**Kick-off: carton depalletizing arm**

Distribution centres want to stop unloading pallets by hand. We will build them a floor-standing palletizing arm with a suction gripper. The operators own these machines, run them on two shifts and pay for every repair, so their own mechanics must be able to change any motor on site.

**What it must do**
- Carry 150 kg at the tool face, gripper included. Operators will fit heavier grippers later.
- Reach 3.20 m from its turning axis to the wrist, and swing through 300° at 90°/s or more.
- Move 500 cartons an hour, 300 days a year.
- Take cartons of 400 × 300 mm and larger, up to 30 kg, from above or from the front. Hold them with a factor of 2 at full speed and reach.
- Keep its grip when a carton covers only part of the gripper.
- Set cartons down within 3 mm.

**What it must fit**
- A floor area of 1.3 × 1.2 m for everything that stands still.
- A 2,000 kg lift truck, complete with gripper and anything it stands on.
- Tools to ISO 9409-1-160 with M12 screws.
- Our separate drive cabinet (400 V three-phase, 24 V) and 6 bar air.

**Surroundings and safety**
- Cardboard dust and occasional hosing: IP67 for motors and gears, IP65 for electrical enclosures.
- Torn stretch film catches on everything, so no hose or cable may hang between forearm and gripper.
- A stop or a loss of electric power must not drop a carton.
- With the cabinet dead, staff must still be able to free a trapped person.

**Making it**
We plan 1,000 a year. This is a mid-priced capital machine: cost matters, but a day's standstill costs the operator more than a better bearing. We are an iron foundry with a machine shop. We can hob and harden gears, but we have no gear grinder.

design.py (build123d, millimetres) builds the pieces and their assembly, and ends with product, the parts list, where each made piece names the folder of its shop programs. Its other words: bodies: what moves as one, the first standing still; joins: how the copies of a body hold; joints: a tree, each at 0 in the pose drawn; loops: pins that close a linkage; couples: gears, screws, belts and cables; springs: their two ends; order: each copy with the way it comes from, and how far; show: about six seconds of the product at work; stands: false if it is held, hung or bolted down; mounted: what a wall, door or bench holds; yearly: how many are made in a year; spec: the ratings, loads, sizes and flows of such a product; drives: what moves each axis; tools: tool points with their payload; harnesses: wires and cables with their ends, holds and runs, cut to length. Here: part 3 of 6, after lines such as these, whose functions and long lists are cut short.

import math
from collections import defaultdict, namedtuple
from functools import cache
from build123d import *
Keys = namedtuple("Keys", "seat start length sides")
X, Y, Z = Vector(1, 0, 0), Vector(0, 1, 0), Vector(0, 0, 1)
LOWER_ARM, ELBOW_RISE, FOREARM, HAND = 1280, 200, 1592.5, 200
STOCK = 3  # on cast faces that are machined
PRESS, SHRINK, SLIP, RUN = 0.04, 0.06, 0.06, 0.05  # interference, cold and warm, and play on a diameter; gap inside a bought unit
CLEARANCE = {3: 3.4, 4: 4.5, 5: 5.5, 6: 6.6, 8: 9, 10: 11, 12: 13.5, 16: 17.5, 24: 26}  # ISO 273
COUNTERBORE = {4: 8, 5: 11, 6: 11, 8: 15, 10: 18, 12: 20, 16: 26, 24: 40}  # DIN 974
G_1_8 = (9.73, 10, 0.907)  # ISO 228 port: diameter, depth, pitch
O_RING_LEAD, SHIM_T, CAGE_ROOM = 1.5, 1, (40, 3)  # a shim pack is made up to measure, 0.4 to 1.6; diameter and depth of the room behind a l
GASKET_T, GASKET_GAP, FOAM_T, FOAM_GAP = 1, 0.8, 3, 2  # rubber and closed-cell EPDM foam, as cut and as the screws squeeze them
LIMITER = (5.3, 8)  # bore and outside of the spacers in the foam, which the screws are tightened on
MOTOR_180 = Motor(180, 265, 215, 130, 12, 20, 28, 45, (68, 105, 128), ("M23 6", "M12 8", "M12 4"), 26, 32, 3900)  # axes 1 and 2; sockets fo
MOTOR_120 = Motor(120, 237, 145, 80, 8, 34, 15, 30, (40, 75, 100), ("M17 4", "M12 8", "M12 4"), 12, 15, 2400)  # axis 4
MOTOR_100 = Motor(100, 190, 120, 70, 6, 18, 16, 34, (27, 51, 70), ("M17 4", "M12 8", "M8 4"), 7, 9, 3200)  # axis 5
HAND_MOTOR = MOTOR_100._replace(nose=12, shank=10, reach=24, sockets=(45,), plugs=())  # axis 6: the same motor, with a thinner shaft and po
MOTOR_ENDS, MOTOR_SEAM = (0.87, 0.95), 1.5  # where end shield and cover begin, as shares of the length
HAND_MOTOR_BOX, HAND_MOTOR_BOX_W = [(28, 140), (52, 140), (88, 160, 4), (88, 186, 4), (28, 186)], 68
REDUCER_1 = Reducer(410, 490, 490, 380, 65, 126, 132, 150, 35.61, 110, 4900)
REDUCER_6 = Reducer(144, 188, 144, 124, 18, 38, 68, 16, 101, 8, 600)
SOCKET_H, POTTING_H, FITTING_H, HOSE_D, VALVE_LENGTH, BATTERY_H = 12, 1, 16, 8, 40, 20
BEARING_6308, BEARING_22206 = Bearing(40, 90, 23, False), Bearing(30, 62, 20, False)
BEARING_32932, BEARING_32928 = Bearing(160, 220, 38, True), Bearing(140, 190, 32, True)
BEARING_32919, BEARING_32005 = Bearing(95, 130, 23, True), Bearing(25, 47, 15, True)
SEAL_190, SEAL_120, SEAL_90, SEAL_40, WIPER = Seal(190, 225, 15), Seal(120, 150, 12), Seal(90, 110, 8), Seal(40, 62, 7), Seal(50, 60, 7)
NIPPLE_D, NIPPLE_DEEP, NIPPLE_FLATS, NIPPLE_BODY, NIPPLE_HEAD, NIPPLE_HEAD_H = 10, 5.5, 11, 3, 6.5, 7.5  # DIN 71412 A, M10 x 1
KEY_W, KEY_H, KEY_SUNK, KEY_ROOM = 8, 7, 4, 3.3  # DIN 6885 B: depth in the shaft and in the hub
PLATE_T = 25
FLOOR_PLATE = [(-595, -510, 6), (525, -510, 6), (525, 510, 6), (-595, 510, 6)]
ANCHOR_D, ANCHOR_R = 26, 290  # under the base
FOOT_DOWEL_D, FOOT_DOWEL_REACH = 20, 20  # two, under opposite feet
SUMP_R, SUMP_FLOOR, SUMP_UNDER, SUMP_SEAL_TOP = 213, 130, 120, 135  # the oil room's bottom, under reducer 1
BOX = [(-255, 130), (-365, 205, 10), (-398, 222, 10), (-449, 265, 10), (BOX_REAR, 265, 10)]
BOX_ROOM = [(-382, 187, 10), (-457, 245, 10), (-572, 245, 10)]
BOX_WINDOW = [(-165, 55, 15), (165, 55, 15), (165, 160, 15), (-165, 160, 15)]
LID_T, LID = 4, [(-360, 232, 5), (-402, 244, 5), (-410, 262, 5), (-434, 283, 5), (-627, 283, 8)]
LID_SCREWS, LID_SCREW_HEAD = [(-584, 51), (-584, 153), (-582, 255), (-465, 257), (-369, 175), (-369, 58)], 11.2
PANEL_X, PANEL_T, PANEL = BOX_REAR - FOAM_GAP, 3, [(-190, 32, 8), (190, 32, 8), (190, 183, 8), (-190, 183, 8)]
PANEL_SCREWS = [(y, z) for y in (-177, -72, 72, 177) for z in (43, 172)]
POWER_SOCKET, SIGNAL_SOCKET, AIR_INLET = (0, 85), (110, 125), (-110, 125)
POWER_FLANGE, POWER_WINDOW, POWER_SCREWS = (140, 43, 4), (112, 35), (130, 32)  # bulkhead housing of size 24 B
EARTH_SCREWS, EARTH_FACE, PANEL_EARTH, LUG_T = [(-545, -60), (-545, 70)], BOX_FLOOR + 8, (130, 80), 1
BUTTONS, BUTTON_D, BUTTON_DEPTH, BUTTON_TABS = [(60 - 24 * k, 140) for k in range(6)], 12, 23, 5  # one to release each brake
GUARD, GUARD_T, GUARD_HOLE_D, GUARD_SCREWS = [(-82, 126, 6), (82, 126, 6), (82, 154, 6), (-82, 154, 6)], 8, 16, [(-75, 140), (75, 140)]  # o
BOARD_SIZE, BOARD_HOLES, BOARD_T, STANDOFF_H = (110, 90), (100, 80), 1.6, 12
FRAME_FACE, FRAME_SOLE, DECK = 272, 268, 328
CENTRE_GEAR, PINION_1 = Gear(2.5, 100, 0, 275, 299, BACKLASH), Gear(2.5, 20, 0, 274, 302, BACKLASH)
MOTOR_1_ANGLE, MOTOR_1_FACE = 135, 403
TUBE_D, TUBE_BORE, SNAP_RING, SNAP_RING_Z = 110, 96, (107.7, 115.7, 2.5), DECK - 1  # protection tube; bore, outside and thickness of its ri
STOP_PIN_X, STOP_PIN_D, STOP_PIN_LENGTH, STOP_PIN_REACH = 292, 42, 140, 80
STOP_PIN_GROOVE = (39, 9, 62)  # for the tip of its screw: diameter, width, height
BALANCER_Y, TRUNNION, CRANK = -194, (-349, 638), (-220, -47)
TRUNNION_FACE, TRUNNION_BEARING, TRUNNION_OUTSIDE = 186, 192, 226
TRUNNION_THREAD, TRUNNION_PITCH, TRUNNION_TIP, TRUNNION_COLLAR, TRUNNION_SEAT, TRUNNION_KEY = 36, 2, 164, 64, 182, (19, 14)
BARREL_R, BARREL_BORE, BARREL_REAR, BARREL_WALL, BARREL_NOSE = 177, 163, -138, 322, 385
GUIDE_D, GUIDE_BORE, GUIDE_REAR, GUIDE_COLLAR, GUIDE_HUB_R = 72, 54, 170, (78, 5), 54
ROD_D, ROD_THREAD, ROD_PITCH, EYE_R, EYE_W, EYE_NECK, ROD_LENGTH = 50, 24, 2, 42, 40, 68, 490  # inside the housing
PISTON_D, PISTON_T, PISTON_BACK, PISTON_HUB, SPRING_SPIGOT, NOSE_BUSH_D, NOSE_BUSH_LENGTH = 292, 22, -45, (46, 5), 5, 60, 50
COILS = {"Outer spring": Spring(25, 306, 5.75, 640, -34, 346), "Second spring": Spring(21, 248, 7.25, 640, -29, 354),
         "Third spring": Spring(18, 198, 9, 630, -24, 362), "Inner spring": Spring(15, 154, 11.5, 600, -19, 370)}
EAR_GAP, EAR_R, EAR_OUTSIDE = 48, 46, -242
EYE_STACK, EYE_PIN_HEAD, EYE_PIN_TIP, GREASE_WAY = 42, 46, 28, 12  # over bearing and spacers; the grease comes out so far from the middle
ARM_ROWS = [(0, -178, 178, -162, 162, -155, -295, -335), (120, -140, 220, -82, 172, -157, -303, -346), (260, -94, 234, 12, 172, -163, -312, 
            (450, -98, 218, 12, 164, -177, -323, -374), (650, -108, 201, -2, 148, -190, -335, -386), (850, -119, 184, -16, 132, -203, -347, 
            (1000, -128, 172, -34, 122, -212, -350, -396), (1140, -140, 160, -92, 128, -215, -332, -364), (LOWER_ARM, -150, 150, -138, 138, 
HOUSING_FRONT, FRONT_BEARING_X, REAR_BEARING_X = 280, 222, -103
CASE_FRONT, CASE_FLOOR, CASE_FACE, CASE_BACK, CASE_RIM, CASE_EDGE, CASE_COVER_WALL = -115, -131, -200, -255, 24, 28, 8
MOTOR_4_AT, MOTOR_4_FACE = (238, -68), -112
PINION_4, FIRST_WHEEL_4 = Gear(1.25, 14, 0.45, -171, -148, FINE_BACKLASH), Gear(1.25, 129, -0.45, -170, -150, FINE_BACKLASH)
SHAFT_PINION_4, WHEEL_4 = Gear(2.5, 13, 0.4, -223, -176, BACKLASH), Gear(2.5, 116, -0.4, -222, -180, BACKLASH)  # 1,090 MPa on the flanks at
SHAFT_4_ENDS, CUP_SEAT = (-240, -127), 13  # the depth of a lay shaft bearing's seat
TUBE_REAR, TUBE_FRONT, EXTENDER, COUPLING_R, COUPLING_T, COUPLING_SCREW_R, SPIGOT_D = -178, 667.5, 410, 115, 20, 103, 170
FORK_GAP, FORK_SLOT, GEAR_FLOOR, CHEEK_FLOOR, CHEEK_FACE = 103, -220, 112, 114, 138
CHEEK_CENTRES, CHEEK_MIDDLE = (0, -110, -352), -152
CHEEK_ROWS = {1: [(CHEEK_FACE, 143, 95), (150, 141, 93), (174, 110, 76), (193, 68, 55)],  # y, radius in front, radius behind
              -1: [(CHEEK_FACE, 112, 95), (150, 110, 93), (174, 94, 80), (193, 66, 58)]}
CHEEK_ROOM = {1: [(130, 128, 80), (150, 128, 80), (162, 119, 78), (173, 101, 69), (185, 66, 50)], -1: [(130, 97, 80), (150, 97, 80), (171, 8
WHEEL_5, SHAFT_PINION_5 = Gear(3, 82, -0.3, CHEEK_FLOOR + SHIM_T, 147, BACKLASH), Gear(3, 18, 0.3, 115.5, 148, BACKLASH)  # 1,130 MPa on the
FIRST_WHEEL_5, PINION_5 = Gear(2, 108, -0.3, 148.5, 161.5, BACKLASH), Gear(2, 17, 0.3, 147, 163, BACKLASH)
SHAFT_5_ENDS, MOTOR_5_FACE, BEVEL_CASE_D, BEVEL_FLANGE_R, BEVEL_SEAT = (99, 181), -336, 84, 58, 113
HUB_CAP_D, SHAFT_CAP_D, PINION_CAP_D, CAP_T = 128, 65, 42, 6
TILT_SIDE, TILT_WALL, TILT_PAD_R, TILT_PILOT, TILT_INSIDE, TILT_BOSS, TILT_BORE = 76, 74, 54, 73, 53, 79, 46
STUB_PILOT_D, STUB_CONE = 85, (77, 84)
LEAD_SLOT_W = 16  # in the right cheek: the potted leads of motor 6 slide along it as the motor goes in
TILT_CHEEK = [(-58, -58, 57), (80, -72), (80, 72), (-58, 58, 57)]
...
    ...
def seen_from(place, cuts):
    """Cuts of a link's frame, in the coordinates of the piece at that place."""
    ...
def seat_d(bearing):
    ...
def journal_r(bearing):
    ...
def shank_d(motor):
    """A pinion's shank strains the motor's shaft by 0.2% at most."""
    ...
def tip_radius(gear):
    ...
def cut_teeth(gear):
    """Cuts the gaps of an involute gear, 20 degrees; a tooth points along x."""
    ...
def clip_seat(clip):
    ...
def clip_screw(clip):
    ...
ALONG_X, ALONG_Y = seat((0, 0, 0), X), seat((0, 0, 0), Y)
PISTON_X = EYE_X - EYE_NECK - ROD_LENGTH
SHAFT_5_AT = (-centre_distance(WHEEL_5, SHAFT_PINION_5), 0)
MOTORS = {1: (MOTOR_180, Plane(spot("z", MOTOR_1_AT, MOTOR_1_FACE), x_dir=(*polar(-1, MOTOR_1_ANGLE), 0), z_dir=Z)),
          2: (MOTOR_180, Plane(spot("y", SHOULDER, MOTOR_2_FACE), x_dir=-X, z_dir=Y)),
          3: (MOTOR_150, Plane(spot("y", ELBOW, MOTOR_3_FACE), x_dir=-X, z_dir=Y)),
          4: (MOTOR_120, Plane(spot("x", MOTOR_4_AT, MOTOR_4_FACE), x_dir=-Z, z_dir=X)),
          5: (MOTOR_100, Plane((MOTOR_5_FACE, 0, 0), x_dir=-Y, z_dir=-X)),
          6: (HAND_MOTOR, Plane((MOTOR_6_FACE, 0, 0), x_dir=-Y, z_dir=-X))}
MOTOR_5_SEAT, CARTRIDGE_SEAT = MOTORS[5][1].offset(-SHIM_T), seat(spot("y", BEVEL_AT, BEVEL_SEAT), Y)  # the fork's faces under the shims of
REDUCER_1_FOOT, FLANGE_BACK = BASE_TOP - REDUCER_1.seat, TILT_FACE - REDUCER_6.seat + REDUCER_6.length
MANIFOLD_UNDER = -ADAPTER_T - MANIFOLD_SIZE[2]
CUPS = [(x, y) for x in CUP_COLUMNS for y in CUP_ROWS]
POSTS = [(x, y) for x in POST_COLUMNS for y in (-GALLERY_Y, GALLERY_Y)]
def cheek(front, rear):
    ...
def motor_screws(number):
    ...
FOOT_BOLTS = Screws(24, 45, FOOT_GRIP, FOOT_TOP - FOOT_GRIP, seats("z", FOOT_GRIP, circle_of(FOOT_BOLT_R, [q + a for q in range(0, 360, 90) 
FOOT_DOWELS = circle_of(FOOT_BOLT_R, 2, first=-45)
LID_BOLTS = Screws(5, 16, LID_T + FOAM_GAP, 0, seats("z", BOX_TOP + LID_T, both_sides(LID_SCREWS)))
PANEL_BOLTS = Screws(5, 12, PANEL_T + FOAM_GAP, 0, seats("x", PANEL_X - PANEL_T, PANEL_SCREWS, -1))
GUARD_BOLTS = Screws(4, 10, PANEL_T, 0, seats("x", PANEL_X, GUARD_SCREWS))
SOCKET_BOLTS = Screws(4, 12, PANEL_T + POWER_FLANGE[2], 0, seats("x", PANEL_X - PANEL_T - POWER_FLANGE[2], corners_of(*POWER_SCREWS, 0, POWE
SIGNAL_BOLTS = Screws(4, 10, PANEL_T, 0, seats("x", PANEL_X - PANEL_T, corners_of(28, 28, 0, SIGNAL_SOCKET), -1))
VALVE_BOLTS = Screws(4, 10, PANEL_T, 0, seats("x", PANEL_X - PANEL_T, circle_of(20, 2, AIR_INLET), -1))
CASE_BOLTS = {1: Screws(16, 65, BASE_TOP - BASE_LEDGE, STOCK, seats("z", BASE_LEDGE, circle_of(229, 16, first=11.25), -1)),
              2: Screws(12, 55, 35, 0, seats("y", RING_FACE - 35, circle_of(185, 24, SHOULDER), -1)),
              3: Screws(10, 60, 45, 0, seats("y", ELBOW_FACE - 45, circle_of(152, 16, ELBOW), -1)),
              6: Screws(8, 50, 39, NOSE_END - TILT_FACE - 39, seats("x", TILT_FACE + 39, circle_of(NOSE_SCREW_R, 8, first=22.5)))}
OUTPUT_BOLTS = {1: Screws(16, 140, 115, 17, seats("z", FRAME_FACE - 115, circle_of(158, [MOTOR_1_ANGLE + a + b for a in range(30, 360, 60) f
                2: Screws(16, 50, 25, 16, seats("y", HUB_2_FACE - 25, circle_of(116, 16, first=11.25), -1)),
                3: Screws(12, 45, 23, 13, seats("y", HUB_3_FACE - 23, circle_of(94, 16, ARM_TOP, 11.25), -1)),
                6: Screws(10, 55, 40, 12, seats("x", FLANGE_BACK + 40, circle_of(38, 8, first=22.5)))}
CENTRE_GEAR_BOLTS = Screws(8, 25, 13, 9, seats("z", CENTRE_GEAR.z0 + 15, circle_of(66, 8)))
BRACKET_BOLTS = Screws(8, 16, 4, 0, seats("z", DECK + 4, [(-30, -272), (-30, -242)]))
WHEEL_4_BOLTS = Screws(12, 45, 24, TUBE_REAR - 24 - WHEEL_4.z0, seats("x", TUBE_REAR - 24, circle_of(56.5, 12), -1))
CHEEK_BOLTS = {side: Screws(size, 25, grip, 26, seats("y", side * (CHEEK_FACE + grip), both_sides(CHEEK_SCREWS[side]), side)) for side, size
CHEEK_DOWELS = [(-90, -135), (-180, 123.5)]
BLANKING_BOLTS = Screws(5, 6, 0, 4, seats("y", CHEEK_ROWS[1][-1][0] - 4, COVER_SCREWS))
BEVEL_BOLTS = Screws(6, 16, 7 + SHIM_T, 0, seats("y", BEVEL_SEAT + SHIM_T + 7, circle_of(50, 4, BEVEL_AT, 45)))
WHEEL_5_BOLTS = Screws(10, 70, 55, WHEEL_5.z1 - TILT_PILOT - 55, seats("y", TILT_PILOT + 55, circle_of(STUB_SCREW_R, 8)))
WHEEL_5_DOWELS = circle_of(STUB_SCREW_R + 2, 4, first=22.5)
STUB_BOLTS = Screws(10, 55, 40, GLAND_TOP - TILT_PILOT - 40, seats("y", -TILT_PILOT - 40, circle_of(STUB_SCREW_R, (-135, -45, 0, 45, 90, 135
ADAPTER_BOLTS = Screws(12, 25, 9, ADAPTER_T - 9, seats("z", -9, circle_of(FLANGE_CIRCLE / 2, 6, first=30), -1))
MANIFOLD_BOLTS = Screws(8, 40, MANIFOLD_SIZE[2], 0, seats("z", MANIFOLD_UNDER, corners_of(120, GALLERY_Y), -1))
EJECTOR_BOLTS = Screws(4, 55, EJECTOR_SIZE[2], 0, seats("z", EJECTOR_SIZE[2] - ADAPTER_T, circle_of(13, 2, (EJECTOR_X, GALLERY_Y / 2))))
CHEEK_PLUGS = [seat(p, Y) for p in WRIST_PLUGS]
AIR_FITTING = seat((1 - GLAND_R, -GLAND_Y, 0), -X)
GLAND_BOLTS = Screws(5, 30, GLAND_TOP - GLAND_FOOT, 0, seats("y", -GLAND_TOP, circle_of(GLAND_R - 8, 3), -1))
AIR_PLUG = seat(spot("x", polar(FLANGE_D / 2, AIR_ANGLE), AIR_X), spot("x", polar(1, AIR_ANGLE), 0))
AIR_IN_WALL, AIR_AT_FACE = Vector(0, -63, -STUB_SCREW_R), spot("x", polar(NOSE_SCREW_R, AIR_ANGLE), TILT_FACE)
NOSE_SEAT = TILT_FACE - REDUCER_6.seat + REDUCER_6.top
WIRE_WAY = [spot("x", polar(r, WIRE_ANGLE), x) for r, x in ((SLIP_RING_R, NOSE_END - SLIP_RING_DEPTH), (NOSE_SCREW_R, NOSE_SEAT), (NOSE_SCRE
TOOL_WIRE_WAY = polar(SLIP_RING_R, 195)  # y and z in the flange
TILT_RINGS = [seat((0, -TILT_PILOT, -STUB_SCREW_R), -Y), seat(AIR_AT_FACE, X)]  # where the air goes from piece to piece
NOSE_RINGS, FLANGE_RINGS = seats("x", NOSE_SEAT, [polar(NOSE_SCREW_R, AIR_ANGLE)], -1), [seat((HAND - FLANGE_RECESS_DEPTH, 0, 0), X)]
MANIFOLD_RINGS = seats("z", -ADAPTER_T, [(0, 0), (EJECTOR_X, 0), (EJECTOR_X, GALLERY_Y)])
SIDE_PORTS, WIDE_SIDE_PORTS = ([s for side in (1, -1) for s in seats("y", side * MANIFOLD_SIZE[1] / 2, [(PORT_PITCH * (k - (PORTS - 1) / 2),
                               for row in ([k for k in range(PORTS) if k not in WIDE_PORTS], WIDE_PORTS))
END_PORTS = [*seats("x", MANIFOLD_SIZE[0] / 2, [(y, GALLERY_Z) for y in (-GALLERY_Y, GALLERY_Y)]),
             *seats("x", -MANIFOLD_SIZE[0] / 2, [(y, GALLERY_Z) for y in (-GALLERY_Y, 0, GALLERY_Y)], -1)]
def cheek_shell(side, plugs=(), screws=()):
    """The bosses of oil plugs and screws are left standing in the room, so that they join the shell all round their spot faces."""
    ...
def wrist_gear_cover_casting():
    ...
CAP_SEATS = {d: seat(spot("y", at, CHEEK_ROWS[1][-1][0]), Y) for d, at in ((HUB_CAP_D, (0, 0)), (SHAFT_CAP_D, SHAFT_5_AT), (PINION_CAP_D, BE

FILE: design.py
WRIST_GEAR_COVER_CUTS = [Flat(seat((CHEEK_MIDDLE, CHEEK_FACE, 0), -Y), 600, 300),
                         Bore(seat(spot("y", SHAFT_5_AT, SHAFT_5_ENDS[1] + SHIM_T - CUP_SEAT), -Y), seat_d(BEARING_32005), CUP_SEAT, 1),
                         *[Bore(s, COUNTERBORE[BLANKING_BOLTS.size], above=BLANKING_BOLTS.sunk + 1) for s in BLANKING_BOLTS.seats], *tapped(BLANKING_BOLTS),
                         *[Bore(s, d, CAP_T - 1, 1) for d, s in CAP_SEATS.items()],
                         *[Bore(CAP_SEATS[d].offset(1 - CAP_T), hole, 11) for d, hole in ((HUB_CAP_D, 100), (SHAFT_CAP_D, CAGE_ROOM[0]), (PINION_CAP_D, 32))],
                         *cleared(CHEEK_BOLTS[1]), *hole_and_slot(seats("y", CHEEK_FACE, CHEEK_DOWELS, -1), 8.02, 11), *oil_ports(CHEEK_PLUGS, 24)]


def make_wrist_gear_cover():
    with BuildPart() as cover:
        add(wrist_gear_cover_casting())
        machine(WRIST_GEAR_COVER_CUTS)
    return cover.part


@cache
def wrist_cable_cover_casting():
    with BuildPart() as cover:
        cheek_shell(-1)
    return cover.part


WRIST_CABLE_COVER_CUTS = [Flat(seat((-168, -CHEEK_FACE - GASKET_GAP, 0), Y), 570, 240, STOCK + 2), *cleared(CHEEK_BOLTS[-1])]


def make_wrist_cable_cover():
    with BuildPart() as cover:
        add(wrist_cable_cover_casting())
        machine(WRIST_CABLE_COVER_CUTS)
    return cover.part


@cache
def tilt_housing_casting():
    with BuildPart() as housing:
        for side in (1, -1):
            prism("y", TILT_CHEEK, side * TILT_INSIDE, side * TILT_WALL)
            bosses("y", [(0, 0)], TILT_PAD_R, side * TILT_WALL, side * (TILT_SIDE + STOCK))
        prism("x", corners_of(2 * TILT_WALL - 2, 132, 10), MOTOR_6_FACE - STOCK, 80)
        bosses("x", [(0, 0)], 70, MOTOR_6_FACE, TILT_FACE, CUT)
        bosses("x", [(0, 0)], 40, MOTOR_6_FACE - STOCK, TILT_FACE, CUT)
        turned("x", TILT_DRUM)
        prism("y", ZERO_LUG, -14, 14)
        turned("y", band(0, 8, 0, 26, 2), ZERO_BOSS)
        bosses("y", [(0, 0)], TILT_BORE / 2, -TILT_SIDE - STOCK, -TILT_INSIDE, CUT)
        prism("y", both_sides([(0, LEAD_SLOT_W / 2), (TILT_CHEEK[0][0] - 1, LEAD_SLOT_W / 2)]), -TILT_SIDE - STOCK, -TILT_INSIDE, CUT)
    return housing.part


WIRE_SPOT = Bore(seat(WIRE_WAY[2], WIRE_WAY[2] - WIRE_WAY[3]).offset(-WIRE_SPOT_DEPTH), WIRE_SPOT_D, above=2 * WIRE_SPOT_DEPTH)
TILT_HOUSING_CUTS = [Bore(seat((TILT_FACE, 0, 0), X), 204), Bore(seat((TILT_FACE, 0, 0), X), REDUCER_6.pilot + SLIP, REDUCER_6.seat + 1, 1),
                     Bore(seat((64, 0, 0), X), MOTOR_100.pilot + SLIP, 23), Flat(seat((MOTOR_6_FACE, 0, 0), -X), 2 * TILT_INSIDE - 2, 160),
                     Lead(MOTORS[6][1], MOTOR_100.pilot + SLIP, O_RING_LEAD), gauge_hole((135, 0, 127), Z), WIRE_SPOT, drilling(*WIRE_WAY[2:]),
                     *[Bore(seat((0, side * TILT_SIDE, 0), Y * side), 2 * TILT_PAD_R + 4) for side in (1, -1)],
                     *[Bore(seat((0, side * TILT_SIDE, 0), Y * side), STUB_PILOT_D + SLIP, TILT_SIDE - TILT_PILOT, 0.5) for side in (1, -1)],
                     *tapped(WHEEL_5_BOLTS), *dowelled(seats("y", TILT_PILOT, WHEEL_5_DOWELS), 8.02, 14), *tapped(STUB_BOLTS), *tapped(motor_screws(6)), *tapped(CASE_BOLTS[6]), *recessed(TILT_RINGS),
                     Drill(TILT_RINGS[0], AIR_D, 12), Drill(seat(AIR_AT_FACE, AIR_AT_FACE - AIR_IN_WALL).offset(1), AIR_D, (AIR_AT_FACE - AIR_IN_WALL).length + 1)]


def make_tilt_housing():
    with BuildPart() as housing:
        add(tilt_housing_casting())
        machine(TILT_HOUSING_CUTS)
    return housing.part


# ======== Turned pieces: a profile runs up the outside and back down the inside

def solid(outside):
    return [*outside, (0, outside[-1][1]), (0, outside[0][1])]


def groove(r, floor, z0, z1):
    return [(r, z0), (floor, z0), (floor, z1), (r, z1)]


def rim(gear):
    return [(tip_radius(gear), gear.z0), (tip_radius(gear), gear.z1)]


def round_piece(profile, cuts=(), gear=None):
    with BuildPart() as piece:
        turned("z", profile)
        if gear:
            cut_teeth(gear)
        machine(cuts)
    return piece.part


def motor_pinion(gear, neck, motor, face):
    """A pinion on a neck, with the shank that is pressed into the motor's shaft."""
    nose, r = face - motor.nose, shank_d(motor) / 2
    return solid([*rim(gear), (neck / 2, gear.z1), (neck / 2, nose), (r, nose), (r, nose + motor.reach - 2, -0.8)])


# ---- Axis 1
# The protection tube turns with the frame, held by its two O-rings; the base's lip seal runs on its foot and shuts the oil room.
INPUT_1_TOP, TUBE_FOOT = CENTRE_GEAR.z0 + 2, SUMP_SEAL_TOP - SEAL_120.width
TUBE_RINGS = (REDUCER_1_FOOT + 10, DECK - 12)
CENTRE_GEAR_PROFILE = [*rim(CENTRE_GEAR), (56, CENTRE_GEAR.z1, -0.5), (56, INPUT_1_TOP), ((REDUCER_1.shaft + SLIP) / 2, INPUT_1_TOP), ((REDUCER_1.shaft + SLIP) / 2, CENTRE_GEAR.z0, -0.5)]
CENTRE_GEAR_CUTS = cleared(CENTRE_GEAR_BOLTS)
PINION_1_PROFILE = motor_pinion(PINION_1, 42, MOTOR_180, MOTOR_1_FACE)
TUBE_R = TUBE_D / 2 - 0.1
PROTECTION_TUBE_PROFILE = [(SEAL_120.bore / 2, TUBE_FOOT, -2), (SEAL_120.bore / 2, REDUCER_1_FOOT - 0.5), (TUBE_R, REDUCER_1_FOOT - 0.5), *[p for z in TUBE_RINGS for p in groove(TUBE_R, TUBE_D / 2 - 2, z - 1.7, z + 1.7)],
                           *groove(TUBE_R, SNAP_RING[0] / 2, SNAP_RING_Z - 0.2, SNAP_RING_Z + SNAP_RING[2]),
                           (TUBE_R, DECK + 7, -1), (TUBE_BORE / 2, DECK + 7, -4), (TUBE_BORE / 2, TUBE_FOOT, -4)]
PIN_R, GROOVE_FOOT = STOP_PIN_D / 2, STOP_PIN_GROOVE[2] - STOP_PIN_GROOVE[1] / 2
STOP_PIN_PROFILE = solid([(PIN_R, -STOP_PIN_LENGTH, -3), *groove(PIN_R, STOP_PIN_GROOVE[0] / 2, GROOVE_FOOT, GROOVE_FOOT + STOP_PIN_GROOVE[1]), (PIN_R, STOP_PIN_REACH, -1)])


def make_centre_gear():
    return round_piece(CENTRE_GEAR_PROFILE, CENTRE_GEAR_CUTS, CENTRE_GEAR)


def make_axis_1_pinion():
    return round_piece(PINION_1_PROFILE, gear=PINION_1)


def make_protection_tube():
    return round_piece(PROTECTION_TUBE_PROFILE)


def make_stop_pin():
    return round_piece(STOP_PIN_PROFILE)


# ---- Balancer
ROD_R, THREAD_R, RELIEF_R = (ROD_D - SLIP) / 2, ROD_THREAD / 2, ROD_THREAD / 2 - 1.5
DRAWBAR_THREADS = [(-PISTON_T - 28, -PISTON_T), (ROD_LENGTH + 30, ROD_LENGTH + 5)]
DRAWBAR_PROFILE = solid([(THREAD_R, DRAWBAR_THREADS[0][0], -1.5), *groove(THREAD_R, RELIEF_R, -PISTON_T, 5 - PISTON_T), (THREAD_R, 0), (ROD_R, 0, -1.5), (ROD_R, ROD_LENGTH, -1.5),
                         (RELIEF_R, ROD_LENGTH), (RELIEF_R, ROD_LENGTH + 5), (THREAD_R, ROD_LENGTH + 5), (THREAD_R, DRAWBAR_THREADS[1][0], -1.5)])
PISTON_STEPS = [p for coil in COILS.values() for r in [coil.outer / 2 - coil.wire - 1] for p in ((r, coil.rear), (r, coil.rear + SPRING_SPIGOT, -1))]
PISTON_PROFILE = [(PISTON_D / 2, PISTON_BACK, -1), (PISTON_D / 2, PISTON_STEPS[0][1], -1), *PISTON_STEPS, (PISTON_HUB[0], PISTON_STEPS[-1][1]), (*PISTON_HUB, -1),
                  (ROD_D / 2 + 0.05, PISTON_HUB[1], -1), (ROD_D / 2 + 0.05, 0), (THREAD_R + 0.5, 0), (THREAD_R + 0.5, -PISTON_T), (30, -PISTON_T), (30, PISTON_BACK, -1)]
BUSH_SEATS = (BARREL_NOSE - WIPER.width - NOSE_BUSH_LENGTH, GUIDE_REAR + NOSE_BUSH_LENGTH)
GUIDE_TUBE_PROFILE = [(GUIDE_D / 2 - 1, GUIDE_REAR, -1), (GUIDE_D / 2 - 1, BARREL_WALL - 4), ((GUIDE_D + SHRINK) / 2, BARREL_WALL), ((GUIDE_D + SHRINK) / 2, BARREL_NOSE - GUIDE_COLLAR[1]),
                      (GUIDE_COLLAR[0] / 2, BARREL_NOSE - GUIDE_COLLAR[1]), (GUIDE_COLLAR[0] / 2, BARREL_NOSE, -0.5),
                      (NOSE_BUSH_D / 2, BARREL_NOSE, -1), *groove(NOSE_BUSH_D / 2, GUIDE_BORE / 2, *BUSH_SEATS), (NOSE_BUSH_D / 2, GUIDE_REAR, -1)]
# A trunnion is screwed in with 450 N m: its collar, in a pilot, takes the shear and stays shut up to 800 N m of bending, against 380 in use.
TRUNNION_HEAD, TRUNNION_RELIEF = TRUNNION_BEARING + BEARING_6308.width, TRUNNION_SEAT - 4
TRUNNION_PIN_PROFILE = solid([(TRUNNION_THREAD / 2, TRUNNION_TIP, -1.5), *groove(TRUNNION_THREAD / 2, TRUNNION_THREAD / 2 - 1.5, TRUNNION_RELIEF, TRUNNION_SEAT)[:3],
                              ((TRUNNION_COLLAR - 0.03) / 2, TRUNNION_SEAT, -0.5), ((TRUNNION_COLLAR - 0.03) / 2, TRUNNION_BEARING - 2, -0.5), (25, TRUNNION_BEARING - 2), (25, TRUNNION_BEARING),
                              (journal_r(BEARING_6308), TRUNNION_BEARING), (journal_r(BEARING_6308), TRUNNION_HEAD, -1)])
TRUNNION_PIN_CUTS = [Drill(seat((0, 0, TRUNNION_HEAD), Z), TRUNNION_KEY[0] + 0.2, TRUNNION_KEY[1] + 3)]
# The eye pin's head presses spacers and bearing onto the inner ear's pad. Grease goes from the nipple through pin and spacer to the rollers.
EYE_PIN_PROFILE = solid([((EYE_PIN_HEAD + PRESS) / 2, EAR_OUTSIDE, -0.5), ((EYE_PIN_HEAD + PRESS) / 2, BALANCER_Y - EYE_STACK / 2, -1), (journal_r(BEARING_22206), BALANCER_Y - EYE_STACK / 2),
                         (journal_r(BEARING_22206), BALANCER_Y + EYE_STACK / 2 - 1, -0.5), ((EYE_PIN_TIP + PRESS) / 2, BALANCER_Y + EYE_STACK / 2 - 1), ((EYE_PIN_TIP + PRESS) / 2, ARM_ROWS[0][5] - 1, -1.5)])
EYE_PIN_CUTS = [Drill(seat((0, 0, EAR_OUTSIDE), -Z), NIPPLE_D - 1, 18, NIPPLE_D, 14, 1), Drill(seat((0, 0, EAR_OUTSIDE), -Z), 4, BALANCER_Y - GREASE_WAY - EAR_OUTSIDE + 2),
                Drill(seat((0, journal_r(BEARING_22206), BALANCER_Y - GREASE_WAY), Y), 2.5, BEARING_22206.bore / 2)]
EYE_SPACER_PROFILE = [(SEAL_40.bore / 2, BEARING_22206.width / 2, -0.5), (SEAL_40.bore / 2, EYE_STACK / 2, -0.5), (15.05, EYE_STACK / 2, -0.5), (15.05, GREASE_WAY + 2),
                      (16.5, GREASE_WAY + 2), (16.5, BEARING_22206.width / 2)]
EYE_SPACER_CUTS = [Drill(seat((SEAL_40.bore / 2, 0, GREASE_WAY), X), 2, 5)]
ROD_EYE_CUTS = [*[Flat(seat(side * EYE_W / 2, side), 150, 100) for side in (Z, -Z)], Flat(seat((-EYE_NECK, 0, 0), -X), 70, 50),
                Bore(seat((0, 0, EYE_W / 2), Z), seat_d(BEARING_22206), EYE_W + 1, 1, 1), Lead(seat((0, 0, -EYE_W / 2), -Z), seat_d(BEARING_22206), 1),
                *[circlip_groove(seat(side * BEARING_22206.width / 2, side), BEARING_22206.outside) for side in (Z, -Z)],
                Drill(seat((-EYE_NECK, 0, 0), -X), ROD_THREAD - ROD_PITCH, 44, ROD_THREAD, 36, ROD_PITCH)]


def make_drawbar():
    return round_piece(DRAWBAR_PROFILE)


def make_piston():
    return round_piece(PISTON_PROFILE)


def make_guide_tube():
    return round_piece(GUIDE_TUBE_PROFILE)


def make_trunnion_pin():
    flats, depth = TRUNNION_KEY
    with BuildPart() as pin:
        turned("z", TRUNNION_PIN_PROFILE)
        machine(TRUNNION_PIN_CUTS)
        prism("z", circle_of(flats / math.sqrt(3), 6), TRUNNION_HEAD - depth, TRUNNION_HEAD, CUT)
    return pin.part


def make_eye_pin():
    return round_piece(EYE_PIN_PROFILE, EYE_PIN_CUTS)


def make_eye_spacer():
    return round_piece(EYE_SPACER_PROFILE, EYE_SPACER_CUTS)


def rod_eye_casting():
    half = EYE_W / 2 + STOCK
    with BuildPart() as eye:
        prism("z", wrapped([(0, 0, EYE_R), *both_sides([(6 - EYE_NECK - STOCK, 19, 6)])]), -half, half)
        bosses("z", [(0, 0)], 25, -half, half, CUT)
    return eye.part


def make_rod_eye():
    with BuildPart() as eye:
        add(rod_eye_casting())
        machine(ROD_EYE_CUTS)
    return eye.part


def fitted_length(coil):
    return coil.front - PISTON_X - coil.rear


def spring_piece(coil):
    return round_piece(band(coil.outer / 2 - coil.wire, coil.outer / 2, 0, fitted_length(coil)))


def make_outer_spring():
    return spring_piece(COILS["Outer spring"])


def make_second_spring():
    return spring_piece(COILS["Second spring"])


def make_third_spring():
    return spring_piece(COILS["Third spring"])


def make_inner_spring():
    return spring_piece(COILS["Inner spring"])


# ---- Gears of axes 4 and 5
JOURNAL_R, JOURNAL_W = journal_r(BEARING_32005), BEARING_32005.width
SEAT_4_D, SEAT_5_D, HUB_4_END = 28, 45, REAR_BEARING_X - BEARING_32928.width - SHIM_T
# The first wheels are keyed, and shrunk on for axis 5, pressed on for axis 4. Fit and keys bear 1,350 N m on axis 5 and 900 on axis 4, against peaks of 672 and 335.
KEYS_4, KEYS_5 = Keys(SEAT_4_D, SHAFT_PINION_4.z1 + 6, 20, (1,)), Keys(SEAT_5_D, SHAFT_PINION_5.z1 + 4.5, 12, (1, -1))
# The shank of motor 4's pinion runs plain from the teeth to the floor of the motor's bore: 77 MPa of bending at rated torque.
PINION_4_PROFILE = solid([*rim(PINION_4), (shank_d(MOTOR_120) / 2, PINION_4.z1), (shank_d(MOTOR_120) / 2, MOTOR_4_FACE - MOTOR_120.nose + MOTOR_120.reach, -0.8)])
SHAFT_4_PROFILE = solid([(JOURNAL_R, SHAFT_4_ENDS[0] + 1, -1), (JOURNAL_R, SHAFT_4_ENDS[0] + JOURNAL_W), (SEAT_4_D / 2, SHAFT_4_ENDS[0] + JOURNAL_W), (SEAT_4_D / 2, SHAFT_PINION_4.z0),
                         *rim(SHAFT_PINION_4), ((SEAT_4_D + PRESS) / 2, SHAFT_PINION_4.z1), ((SEAT_4_D + PRESS) / 2, SHAFT_4_ENDS[1] - JOURNAL_W, -0.3),
                         (JOURNAL_R, SHAFT_4_ENDS[1] - JOURNAL_W), (JOURNAL_R, SHAFT_4_ENDS[1] - 1, -1)])
FIRST_WHEEL_4_PROFILE = [(26, SHAFT_PINION_4.z1, -1), (26, FIRST_WHEEL_4.z0), *rim(FIRST_WHEEL_4), (26, FIRST_WHEEL_4.z1), (26, FIRST_WHEEL_4.z1 + 5, -1),
                         (SEAT_4_D / 2, FIRST_WHEEL_4.z1 + 5, -0.5), (SEAT_4_D / 2, SHAFT_PINION_4.z1, -0.5)]
WHEEL_4_PROFILE = [(SEAL_90.bore / 2, CASE_BACK - 9, -1.5), (SEAL_90.bore / 2, WHEEL_4.z0), *rim(WHEEL_4), (77, WHEEL_4.z1, 2), (77, HUB_4_END, -0.5),
                   (journal_r(BEARING_32928) + SLIP / 2, HUB_4_END, -1), (journal_r(BEARING_32928) + SLIP / 2, TUBE_REAR), (36, TUBE_REAR, -1), (36, CASE_BACK - 9, -4)]
WHEEL_4_CUTS = seen_from(ALONG_X, cleared(WHEEL_4_BOLTS))
PINION_5_SHANK, BEVEL_TOP = 20, CHEEK_FLOOR + 10
PINION_5_PROFILE = solid([((PINION_5_SHANK + PRESS) / 2, BEVEL_TOP - 40, -1), ((PINION_5_SHANK + PRESS) / 2, BEVEL_TOP), (14, BEVEL_TOP), (14, PINION_5.z0), *rim(PINION_5)])
SHAFT_5_PROFILE = solid([(JOURNAL_R, SHAFT_5_ENDS[0] + 1, -1), (JOURNAL_R, SHAFT_5_ENDS[0] + JOURNAL_W), (16, SHAFT_5_ENDS[0] + JOURNAL_W), (16, SHAFT_PINION_5.z0),
                         *rim(SHAFT_PINION_5), ((SEAT_5_D + SHRINK) / 2, SHAFT_PINION_5.z1), ((SEAT_5_D + SHRINK) / 2, SHAFT_5_ENDS[1] - JOURNAL_W - 1, -0.5),
                         (16, SHAFT_5_ENDS[1] - JOURNAL_W - 1), (16, SHAFT_5_ENDS[1] - JOURNAL_W), (JOURNAL_R, SHAFT_5_ENDS[1] - JOURNAL_W), (JOURNAL_R, SHAFT_5_ENDS[1] - 1, -1)])
FIRST_WHEEL_5_PROFILE = [(36, SHAFT_PINION_5.z1), (36, FIRST_WHEEL_5.z0), *rim(FIRST_WHEEL_5), (36, FIRST_WHEEL_5.z1), (36, FIRST_WHEEL_5.z1 + 3, -1),
                         (SEAT_5_D / 2, FIRST_WHEEL_5.z1 + 3, -0.5), (SEAT_5_D / 2, SHAFT_PINION_5.z1, -0.5)]
STUB_SHOULDER = CHEEK_FLOOR + SHIM_T
# A stub rises from its pilot by a cone of 20 degrees, which opens the lip, to the seal's land, and from there to the bearing's seat: the ring passes clear of the land.
STUB = [(STUB_PILOT_D / 2, TILT_PILOT, -0.5), (STUB_PILOT_D / 2, STUB_CONE[0]), (SEAL_90.bore / 2, STUB_CONE[1]), (SEAL_90.bore / 2, CHEEK_FLOOR - BEARING_32919.width),
        (journal_r(BEARING_32919), CHEEK_FLOOR - BEARING_32919.width, -1), (journal_r(BEARING_32919), STUB_SHOULDER)]
WHEEL_5_PROFILE = solid([*STUB, *rim(WHEEL_5)])
WHEEL_5_CUTS = seen_from(ALONG_Y, [*cleared(WHEEL_5_BOLTS), *dowelled(seats("y", TILT_PILOT, WHEEL_5_DOWELS, -1), 8, 14)])
HOLLOW_STUB_PROFILE = [*STUB, (FLANGE_HUB / 2, STUB_SHOULDER), (FLANGE_HUB / 2, GLAND_TOP, -1.5), (TILT_BORE / 2, GLAND_TOP, -1), (TILT_BORE / 2, TILT_PILOT, -1)]
HOLLOW_STUB_CUTS = seen_from(seat((0, 0, 0), -Y), [*cleared(STUB_BOLTS), Drill(seat((0, -TILT_PILOT, -STUB_SCREW_R), Y), AIR_D, GLAND_Y - TILT_PILOT + 3),
                                                 Drill(seat((0, -GLAND_Y, -FLANGE_HUB / 2), -Z), 5, FLANGE_HUB / 2 - STUB_SCREW_R)])


def key_seats(keys):
    """The middle of each keyway's floor, with x along the shaft."""
    return [Plane((side * (keys.seat / 2 - KEY_SUNK), 0, keys.start + keys.length / 2), x_dir=Z, z_dir=X * side) for side in keys.sides]


def keyed_shaft(profile, gear, keys):
    with BuildPart() as shaft:
        add(round_piece(profile, gear=gear))
        with BuildSketch(*key_seats(keys)):
            SlotCenterToCenter(keys.length, KEY_W)
        extrude(amount=KEY_H, mode=CUT)
    return shaft.part


def hub_keyway(keys):
    ahead, behind = (side * (keys.seat / 2 + KEY_ROOM) * (side in keys.sides) for side in (1, -1))
    return both_sides([(ahead, KEY_W / 2), (behind, KEY_W / 2)])


def keyed_wheel(profile, gear, keys):
    with BuildPart() as wheel:
        add(round_piece(profile, gear=gear))
        prism("z", hub_keyway(keys), profile[0][1], max(p[1] for p in profile), CUT)
    return wheel.part


def make_axis_4_pinion():
    return round_piece(PINION_4_PROFILE, gear=PINION_4)


def make_axis_4_shaft():
    return keyed_shaft(SHAFT_4_PROFILE, SHAFT_PINION_4, KEYS_4)


def make_axis_4_first_wheel():
    return keyed_wheel(FIRST_WHEEL_4_PROFILE, FIRST_WHEEL_4, KEYS_4)


def make_axis_4_wheel():
    return round_piece(WHEEL_4_PROFILE, WHEEL_4_CUTS, WHEEL_4)


def make_axis_5_pinion():
    return round_piece(PINION_5_PROFILE, gear=PINION_5)


def make_axis_5_shaft():
    return keyed_shaft(SHAFT_5_PROFILE, SHAFT_PINION_5, KEYS_5)


def make_axis_5_first_wheel():
    return keyed_wheel(FIRST_WHEEL_5_PROFILE, FIRST_WHEEL_5, KEYS_5)


def make_axis_5_wheel():
    return round_piece(WHEEL_5_PROFILE, WHEEL_5_CUTS, WHEEL_5)


def make_hollow_stub():
    return round_piece(HOLLOW_STUB_PROFILE, HOLLOW_STUB_CUTS)


# ---- The gripper's air crosses axis 5 in the gland and axis 6 in the nose ring, each time between two PTFE rotary seals.
# The wires' way vents the room between the inner seal and reducer 6
SWIVEL_R, SWIVEL_RINGS, SWIVEL_GROOVE_D, SWIVEL_GROOVE_W = FLANGE_HUB / 2 + 0.15, (6.5, -6.5), 117.5, 3.2


def swivel_bore(top, middle, foot):
    upper, lower = (groove(SWIVEL_R, SWIVEL_GROOVE_D / 2, middle + z + SWIVEL_GROOVE_W / 2, middle + z - SWIVEL_GROOVE_W / 2) for z in SWIVEL_RINGS)
    return [(SWIVEL_R, top, -0.5), *upper, *groove(SWIVEL_R, SWIVEL_R + 3, middle + 2.6, middle - 2.6), *lower, (SWIVEL_R, foot)]


def slip_ring_seat(face):
    return Groove(face, 2 * SLIP_RING_R + SLIP_RING_W, SLIP_RING_DEPTH, 2 * SLIP_RING_R - SLIP_RING_W)


AIR_GLAND_PROFILE = [(GLAND_R, GLAND_FOOT, -0.5), (GLAND_R, GLAND_TOP, -2), *swivel_bore(GLAND_TOP, GLAND_Y, STUB_SHOULDER + 1), (BEARING_32919.outside / 2 + 0.5, STUB_SHOULDER + 1),
                     (BEARING_32919.outside / 2 + 0.5, GLAND_FOOT)]
AIR_GLAND_CUTS = seen_from(seat((0, 0, 0), -Y), [*cleared(GLAND_BOLTS), Bore(AIR_FITTING, 16, above=2), Drill(AIR_FITTING, 8.8, 12, *G_1_8), Drill(AIR_FITTING, 5, 22)])
NOSE_RING_PROFILE = [(FLANGE_D / 2, TILT_FACE + 0.5, -0.5), (FLANGE_D / 2, NOSE_END, -3), *swivel_bore(NOSE_END, AIR_X, FLANGE_BACK + 1),
                     ((REDUCER_6.pilot + SLIP) / 2, FLANGE_BACK + 1), ((REDUCER_6.pilot + SLIP) / 2, NOSE_SEAT, -0.5), (REDUCER_6.flange / 2 + 0.5, NOSE_SEAT), (REDUCER_6.flange / 2 + 0.5, TILT_FACE + 0.5, -0.5)]
NOSE_RING_CUTS = seen_from(ALONG_X, [*cleared(CASE_BOLTS[6]._replace(grip=CASE_BOLTS[6].grip - NOSE_SEAT + TILT_FACE)), Drill(AIR_PLUG, 5, 43, 6, 9, 1),
                                     Drill(NOSE_RINGS[0], AIR_D, AIR_X - NOSE_SEAT + 1), *recessed(NOSE_RINGS),
                                     slip_ring_seat(ALONG_X.offset(NOSE_END)), drilling(*WIRE_WAY[1::-1]), gauge_hole((AIR_X, -FLANGE_D / 2, 0), -Y)])
TOOL_FLANGE_PROFILE = solid([(20 - SLIP / 2, FLANGE_BACK - 4, -0.5), (20 - SLIP / 2, FLANGE_BACK), (FLANGE_HUB / 2, FLANGE_BACK, -1.5), (FLANGE_HUB / 2, HAND - FLANGE_T),
                       (FLANGE_D / 2, HAND - FLANGE_T, -1), (FLANGE_D / 2, HAND, -1)])

TOOL_FLANGE_CUTS = seen_from(ALONG_X, [Bore(seat((HAND, 0, 0), X), FLANGE_RECESS, FLANGE_RECESS_DEPTH, 0.5, 1), *cleared(OUTPUT_BOLTS[6]),
                                       *[tap(s, 12, 20) for s in seats("x", HAND, circle_of(FLANGE_CIRCLE / 2, range(120, 421, 30)))],
                                       *dowelled(seats("x", HAND, [(0, FLANGE_CIRCLE / 2)]), FLANGE_DOWEL, 16),
                                       Drill(FLANGE_RINGS[0], 8, HAND - 5 - AIR_X), *recessed(FLANGE_RINGS), Drill(seat((AIR_X, FLANGE_HUB / 2, 0), Y), 5, FLANGE_HUB / 2),
                                       slip_ring_seat(seat((HAND - FLANGE_T, 0, 0), -X)), Drill(seat((HAND, *TOOL_WIRE_WAY), X), WIRE_WAY_D, FLANGE_T - 3),
                                       gauge_hole((HAND - FLANGE_T + 10, 0, FLANGE_D / 2), Z)])


def make_air_gland():
    return round_piece(AIR_GLAND_PROFILE, AIR_GLAND_CUTS)


def make_nose_ring():
    return round_piece(NOSE_RING_PROFILE, NOSE_RING_CUTS)


def make_tool_flange():
    return round_piece(TOOL_FLANGE_PROFILE, TOOL_FLANGE_CUTS)


# ======== Gripper: air goes down the middle to the ejector; vacuum goes through galleries, posts, channels and stems to the cups

ADAPTER_PROFILE = [(FLANGE_D / 2, -ADAPTER_T, -1), (FLANGE_D / 2, 0, -1), ((FLANGE_RECESS - SLIP) / 2, 0),
                   ((FLANGE_RECESS - SLIP) / 2, FLANGE_RECESS_DEPTH - 0.1, -1), (4, FLANGE_RECESS_DEPTH - 0.1), (4, -ADAPTER_T)]
ADAPTER_CUTS = [*cleared(ADAPTER_BOLTS), *tapped(MANIFOLD_BOLTS), *dowelled(seats("z", 0, [(FLANGE_CIRCLE / 2, 0)]), FLANGE_DOWEL + 0.05, 12),
                Drill(seat((*TOOL_WIRE_WAY[::-1], 0), Z), WIRE_WAY_D, ADAPTER_T + 1)]
MANIFOLD_OUTLINE = corners_of(*MANIFOLD_SIZE[:2], 3)
MANIFOLD_CUTS = [*cleared(MANIFOLD_BOLTS), *tapped(EJECTOR_BOLTS),
                 *[Drill(s, 8, GALLERY_DOWN) for s in MANIFOLD_RINGS], *recessed(MANIFOLD_RINGS),
                 *[Drill(s, 10.8, 21, STEM_THREAD, POST_STUD + 3, STEM_PITCH) for s in seats("z", MANIFOLD_UNDER, POSTS, -1)],
                 *[Drill(s, 12, MANIFOLD_SIZE[0] / 2 + 3, 14, 14, 2) for s in END_PORTS],
                 *[Drill(s, 6.8, 16, 8, 13, 1.25) for s in SIDE_PORTS],
                 *[Drill(s, 12, 14, 14, 11, 2) for s in WIDE_SIDE_PORTS], Drill(WIDE_SIDE_PORTS[1], 8, MANIFOLD_SIZE[1] / 2 + GALLERY_Y)]  # one port joins the two vacuum galleries


def spanner_flats(across, z):
    return [Flat(seat((0, side * across / 2, z), Y * side), across, FLATS_LENGTH) for side in (1, -1)]


# Posts and stems keep 50 mm2 of steel at their ports. Their nuts take 25 N m, half of what that bears, with a sealing ring on each side of the plate.
POST_THREADS, STEM_THREADS, STEM_NECK = [(-26, -9), (POST_LENGTH + POST_STUD, POST_LENGTH + 2)], [(STEM_STUD, 12)], 5.1
POST_PROFILE = solid([(STEM_THREAD / 2, POST_THREADS[0][0], -1.2), (STEM_THREAD / 2, -9), (STEM_NECK, -9), (STEM_NECK, SEALING_RING_T), (POST_D / 2, SEALING_RING_T, -0.5),
                      (POST_D / 2, POST_LENGTH, -0.5), (STEM_NECK, POST_LENGTH), (STEM_NECK, POST_LENGTH + 2), (STEM_THREAD / 2, POST_LENGTH + 2), (STEM_THREAD / 2, POST_LENGTH + POST_STUD, -1.2)])
POST_CUTS = [*[Drill(seat((0, 0, tip), Z * side), d, depth) for (tip, _), side, d, depth in zip(POST_THREADS, (-1, 1), (STEM_BORE, 6), (61, 82))],
             Drill(seat((STEM_NECK, 0, -5.5), X), STEM_PORT, 2 * STEM_NECK)]
CUP_STEM_PROFILE = solid([(STEM_D / 2, -STEM_LENGTH, -0.5), (STEM_D / 2, -SEALING_RING_T), (STEM_THREAD / 2, -SEALING_RING_T), *groove(STEM_THREAD / 2, STEM_NECK, 4, 12), (STEM_THREAD / 2, STEM_STUD, -1.2)])
CUP_STEM_CUTS = [Drill(seat((0, 0, -STEM_LENGTH), -Z), 8.8, 13, *G_1_8), Drill(seat((0, 0, -STEM_LENGTH), -Z), STEM_BORE, STEM_LENGTH + 9), Drill(seat((STEM_NECK, 0, 7.5), X), STEM_PORT, 2 * STEM_NECK)]
POST_FLAT_CUTS, STEM_FLAT_CUTS = spanner_flats(POST_FLATS, POST_LENGTH - FLATS_LENGTH / 2), spanner_flats(STEM_FLATS, FLATS_LENGTH / 2 - STEM_LENGTH)
CUP_PLATE_OUTLINE = corners_of(*CUP_PLATE_SIZE[:2], 8)
CUP_PLATE_HOLES = [(p, STEM_THREAD + 0.5) for p in CUPS + POSTS]
CUP_PLATE_CUTS = [Drill(seat((*p, 0), Z), d, CUP_PLATE_SIZE[2] + 1) for p, d in CUP_PLATE_HOLES]
CHANNELS = [*[((CUP_COLUMNS[0], y), (CUP_COLUMNS[-1], y)) for y in CUP_ROWS], *[((x, CUP_ROWS[0]), (x, CUP_ROWS[-1])) for x in CUP_COLUMNS[1:-1]]]


def make_gripper_adapter():
    return round_piece(ADAPTER_PROFILE, ADAPTER_CUTS)


def make_manifold():
    with BuildPart() as manifold:
        prism("z", MANIFOLD_OUTLINE, MANIFOLD_UNDER, -ADAPTER_T)
        break_edges(*manifold.faces().filter_by(Axis.Z))
        machine(MANIFOLD_CUTS)
    return manifold.part


def make_post():
    return round_piece(POST_PROFILE, POST_CUTS + POST_FLAT_CUTS)


def make_cup_stem():
    return round_piece(CUP_STEM_PROFILE, CUP_STEM_CUTS + STEM_FLAT_CUTS)


def make_cup_plate():
    with BuildPart() as plate:
        prism("z", CUP_PLATE_OUTLINE, -CUP_PLATE_SIZE[2], 0)
        break_edges(plate.faces().sort_by(Axis.Z)[UNDER])
        with BuildSketch():
            for a, b in CHANNELS:
                SlotCenterPoint(((a[0] + b[0]) / 2, (a[1] + b[1]) / 2), b, CHANNEL_W)
        extrude(amount=-CHANNEL_DEPTH, mode=CUT)
        machine(CUP_PLATE_CUTS)
    return plate.part


# ======== Plate and sheet

def cut_sheet(outline, thickness, holes, windows=(), cuts=(), broken=()):
    with BuildPart() as sheet:
        prism("z", outline, 0, thickness)
        for face in broken:
            break_edges(sheet.faces().sort_by(Axis.Z)[face])
        for centre, d in holes:
            bosses("z", [centre], d / 2, 0, thickness, CUT)
        for window in windows:
            prism("z", window, 0, thickness, CUT)
        machine(cuts)
    return sheet.part


def gasket(outline, window, holes, thickness=GASKET_T):
    return cut_sheet(outline, thickness, holes, [window])


# Gaskets: outline, window, holes
LID_GASKET = (both_sides([(-360, 200), *BOX[2:]]), both_sides(BOX_ROOM), [(p, LIMITER[1]) for p in both_sides(LID_SCREWS)])
PANEL_GASKET = (PANEL, BOX_WINDOW, [(p, LIMITER[1]) for p in PANEL_SCREWS])
CHEEK_GASKET = (cheek(*CHEEK_ROWS[-1][0][1:]), cheek(*CHEEK_ROOM[-1][0][1:]), [((s.origin.X, s.origin.Z), CLEARANCE[5]) for s in CHEEK_BOLTS[-1].seats])
FLOOR_PLATE_CUTS = [*[Drill(seat((s.origin.X, s.origin.Y, PLATE_T), Z), 21, PLATE_T + 12, 24, PLATE_T + 6, 3) for s in FOOT_BOLTS.seats],
                    *[Drill(s, ANCHOR_D, PLATE_T + 1) for s in seats("z", PLATE_T, circle_of(ANCHOR_R, 8, first=22.5))],
                    *dowelled(seats("z", PLATE_T, FOOT_DOWELS), FOOT_DOWEL_D, PLATE_T + 2)]
LID_CUTS = [Drill(s, CLEARANCE[LID_BOLTS.size], LID_T + 1, sink=LID_SCREW_HEAD) for s in seats("z", LID_T, both_sides(LID_SCREWS))]
PANEL_HOLES = [(SIGNAL_SOCKET, 24), (AIR_INLET, 21), (PANEL_EARTH, CLEARANCE[6]), *[(p, BUTTON_D + 0.2) for p in BUTTONS],
               *[((s.origin.Y, s.origin.Z), CLEARANCE[screws.size]) for screws in (PANEL_BOLTS, GUARD_BOLTS, SOCKET_BOLTS, SIGNAL_BOLTS, VALVE_BOLTS) for s in screws.seats]]
PANEL_WINDOW = corners_of(*POWER_WINDOW, 2, POWER_SOCKET)
GUARD_HOLES, GUARD_FRONT = [(p, GUARD_HOLE_D) for p in BUTTONS], seat((PANEL_X - PANEL_T - GUARD_T, 0, 0), X)
GUARD_CUTS = [tap(s, GUARD_BOLTS.size, GUARD_T + 2) for s in seats("z", GUARD_T, GUARD_SCREWS)]
# The shims set the bevel gears of axis 5 to their marked mounting distances, within 0.03: the motor's moves the pinion, the cartridge's the wheel
# Each is made up to measure from foils of 0.05 to 1, and is drawn and cut as one
MOTOR_SHIM = (corners_of(MOTOR_100.width, MOTOR_100.width, 10),
              [((0, 0), MOTOR_100.pilot + 0.5), *[(p, CLEARANCE[MOTOR_100.screw]) for p in circle_of(MOTOR_100.circle / 2, 4, first=45)]])
BEVEL_SHIM = (corners_of(2 * BEVEL_FLANGE_R - 8, 2 * BEVEL_FLANGE_R - 8, BEVEL_FLANGE_R - 12),
              [((0, 0), BEVEL_CASE_D + 0.5), *[(tuple(CARTRIDGE_SEAT.to_local_coords(s.origin))[:2], CLEARANCE[BEVEL_BOLTS.size]) for s in BEVEL_BOLTS.seats]])
BRACKET_T, BRACKET_BEND, BRACKET_Y, BRACKET_HEEL = 4, 45, (-286, -228), -50
BRACKET_SEAT = clip_seat(SHOULDER_CLIP).origin
BRACKET_KNEE = BRACKET_SEAT.X - (BRACKET_SEAT.Z - DECK - BRACKET_T) - BRACKET_T * math.tan(math.radians(BRACKET_BEND / 2))
BRACKET_LEG = Pos(BRACKET_KNEE, 0, DECK + 2 * BRACKET_T) * Rot(0, -BRACKET_BEND, 0) * Pos(0, 0, -2 * BRACKET_T)
BRACKET_HOLE = tuple((BRACKET_LEG.inverse() * clip_screw(SHOULDER_CLIP).seats[0].location).position)[:2]
BRACKET_TIP = [(20, BRACKET_Y[0]), (BRACKET_HOLE[0] - 25, SHOULDER_CLIP.at[1] - 38, 8), (BRACKET_HOLE[0] + 16, SHOULDER_CLIP.at[1] - 38, 8),
               (BRACKET_HOLE[0] + 16, SHOULDER_CLIP.at[1] + 26, 8), (30, BRACKET_Y[1])]


def make_floor_plate():
    return cut_sheet(FLOOR_PLATE, PLATE_T, [], cuts=FLOOR_PLATE_CUTS, broken=[UPPER])


def make_box_lid():
    return cut_sheet(both_sides(LID), LID_T, [], cuts=LID_CUTS, broken=[UNDER, UPPER])


def make_lid_gasket():
    return gasket(*LID_GASKET, FOAM_T)


def make_panel_gasket():
    return gasket(*PANEL_GASKET, FOAM_T)


def make_wrist_cable_gasket():
    return gasket(*CHEEK_GASKET)


def make_socket_panel():
    return cut_sheet(PANEL, PANEL_T, PANEL_HOLES, [PANEL_WINDOW], broken=[UNDER, UPPER])


def make_button_guard():
    return cut_sheet(GUARD, GUARD_T, GUARD_HOLES, cuts=GUARD_CUTS)


def make_motor_shim():
    outline, holes = MOTOR_SHIM
    return cut_sheet(outline, SHIM_T, holes)


def make_bevel_shim():
    outline, holes = BEVEL_SHIM
    return cut_sheet(outline, SHIM_T, holes)


def make_channel_lid():
    return cut_sheet(CUP_PLATE_OUTLINE, CUP_LID_T, CUP_PLATE_HOLES, broken=[UPPER])


def make_cable_bracket():
    with BuildPart() as bracket:
        prism("x", band(*BRACKET_Y, DECK, DECK + BRACKET_T), BRACKET_HEEL, BRACKET_KNEE)
        revolve(bracket.faces().sort_by(Axis.X)[-1], Axis((BRACKET_KNEE, 0, DECK + 2 * BRACKET_T), -Y), BRACKET_BEND)
        prism("z", [(0, BRACKET_Y[0]), *BRACKET_TIP, (0, BRACKET_Y[1])], 0, BRACKET_T, at=[BRACKET_LEG])
        machine([*cleared(BRACKET_BOLTS), *tapped(clip_screw(SHOULDER_CLIP))])
    return bracket.part


def make_measuring_board():
    return cut_sheet(corners_of(*BOARD_SIZE), BOARD_T, [(p, 3.2) for p in corners_of(*BOARD_HOLES)])


def make_brake_board():
    return cut_sheet(corners_of(*BOARD_SIZE), BOARD_T, [(p, 3.2) for p in corners_of(*BOARD_HOLES)])


# ======== Bought units

def o_ring(r, z, cord=2.5):
    with BuildPart() as ring:
        with Locations((0, 0, z)):
            Torus(r, cord / 2)
    return ring.part


def motor_part(motor, part):
    """An AC servo motor: case with connection box, stator, rotor with a bore for the pinion, spring brake, resolver."""
    half, length, shaft = motor.width / 2, motor.length, round(motor.shank * 0.5 + motor.width / 20)
    room, gap, flute = round(0.78 * half), round(0.5 * half), round(0.6 * half)
    stator, brake, resolver = ((round(a * length), round(b * length)) for a, b in ((0.14, 0.58), (0.66, 0.78), (0.82, 0.9)))
    if part == "stator":
        return round_piece(band(gap, room, *stator, 2))
    if part == "brake":
        return round_piece(band(shaft + 0.5, room, *brake, -1))
    if part == "resolver":
        return round_piece(band(8.5, 26, brake[1], resolver[1], -1))
    if part == "o-ring":
        return o_ring(motor.pilot / 2 - 1, -4)
    if part == "rotor":
        return round_piece([(shaft, -motor.nose, -0.5), (shaft, stator[0] - 6 + RUN), (gap - 8, stator[0] - 6 + RUN), (gap - 1, stator[0]), (gap - 1, stator[1]),
                            (gap - 8, stator[1] + 6 - RUN), (shaft, stator[1] + 6 - RUN), (shaft, brake[1] - 1), (8, brake[1] - 1), (8, resolver[1]), (0, resolver[1]),
                            (0, motor.reach - motor.nose), (motor.shank / 2, motor.reach - motor.nose), (motor.shank / 2, -motor.nose, -0.3)])
    shield, cover = (round(share * length) for share in MOTOR_ENDS)
    with BuildPart() as case:
        prism("z", corners_of(motor.width, motor.width, 10), 0, round(motor.width / 10))
        for wide, narrow in ((half, flute), (flute, half)):
            prism("z", corners_of(2 * wide, 2 * narrow, -0.08 * half), 1, shield)
        for inset, z0, z1 in ((0, shield, cover - MOTOR_SEAM), (2 * MOTOR_SEAM, cover - MOTOR_SEAM, cover), (0, cover, length)):  # end shield, gasket and cover
            prism("z", corners_of(motor.width - inset, motor.width - inset, -0.5 * half), z0, z1)
        fillet(case.faces().sort_by(Axis.Z)[-1].edges(), 3)
        turned("z", solid([(motor.pilot / 2, -8, -0.8), *groove(motor.pilot / 2, motor.pilot / 2 - 2, -5.7, -2.3), (motor.pilot / 2, 0)]))
        for z, plug in zip(motor.sockets, motor.plugs):
            bosses("x", [(0, z)], int(plug.split()[0][1:]) / 2, half, half + SOCKET_H)
        if motor == HAND_MOTOR:
            bosses("x", [(0, *motor.sockets)], 15, half, half + POTTING_H)
            prism("y", HAND_MOTOR_BOX, -HAND_MOTOR_BOX_W / 2, HAND_MOTOR_BOX_W / 2)
        turned("z", solid([(shaft + RUN, -8), (shaft + RUN, stator[0] - 6), (room, stator[0] - 6), (room, stator[1] + 6), (shaft + RUN, stator[1] + 6),
                           (shaft + RUN, brake[0]), (room, brake[0]), (room, length - 5)]), mode=CUT)
        bosses("z", circle_of(motor.circle / 2, 4, first=45), CLEARANCE[motor.screw] / 2, 0, half, CUT)
    return case.part
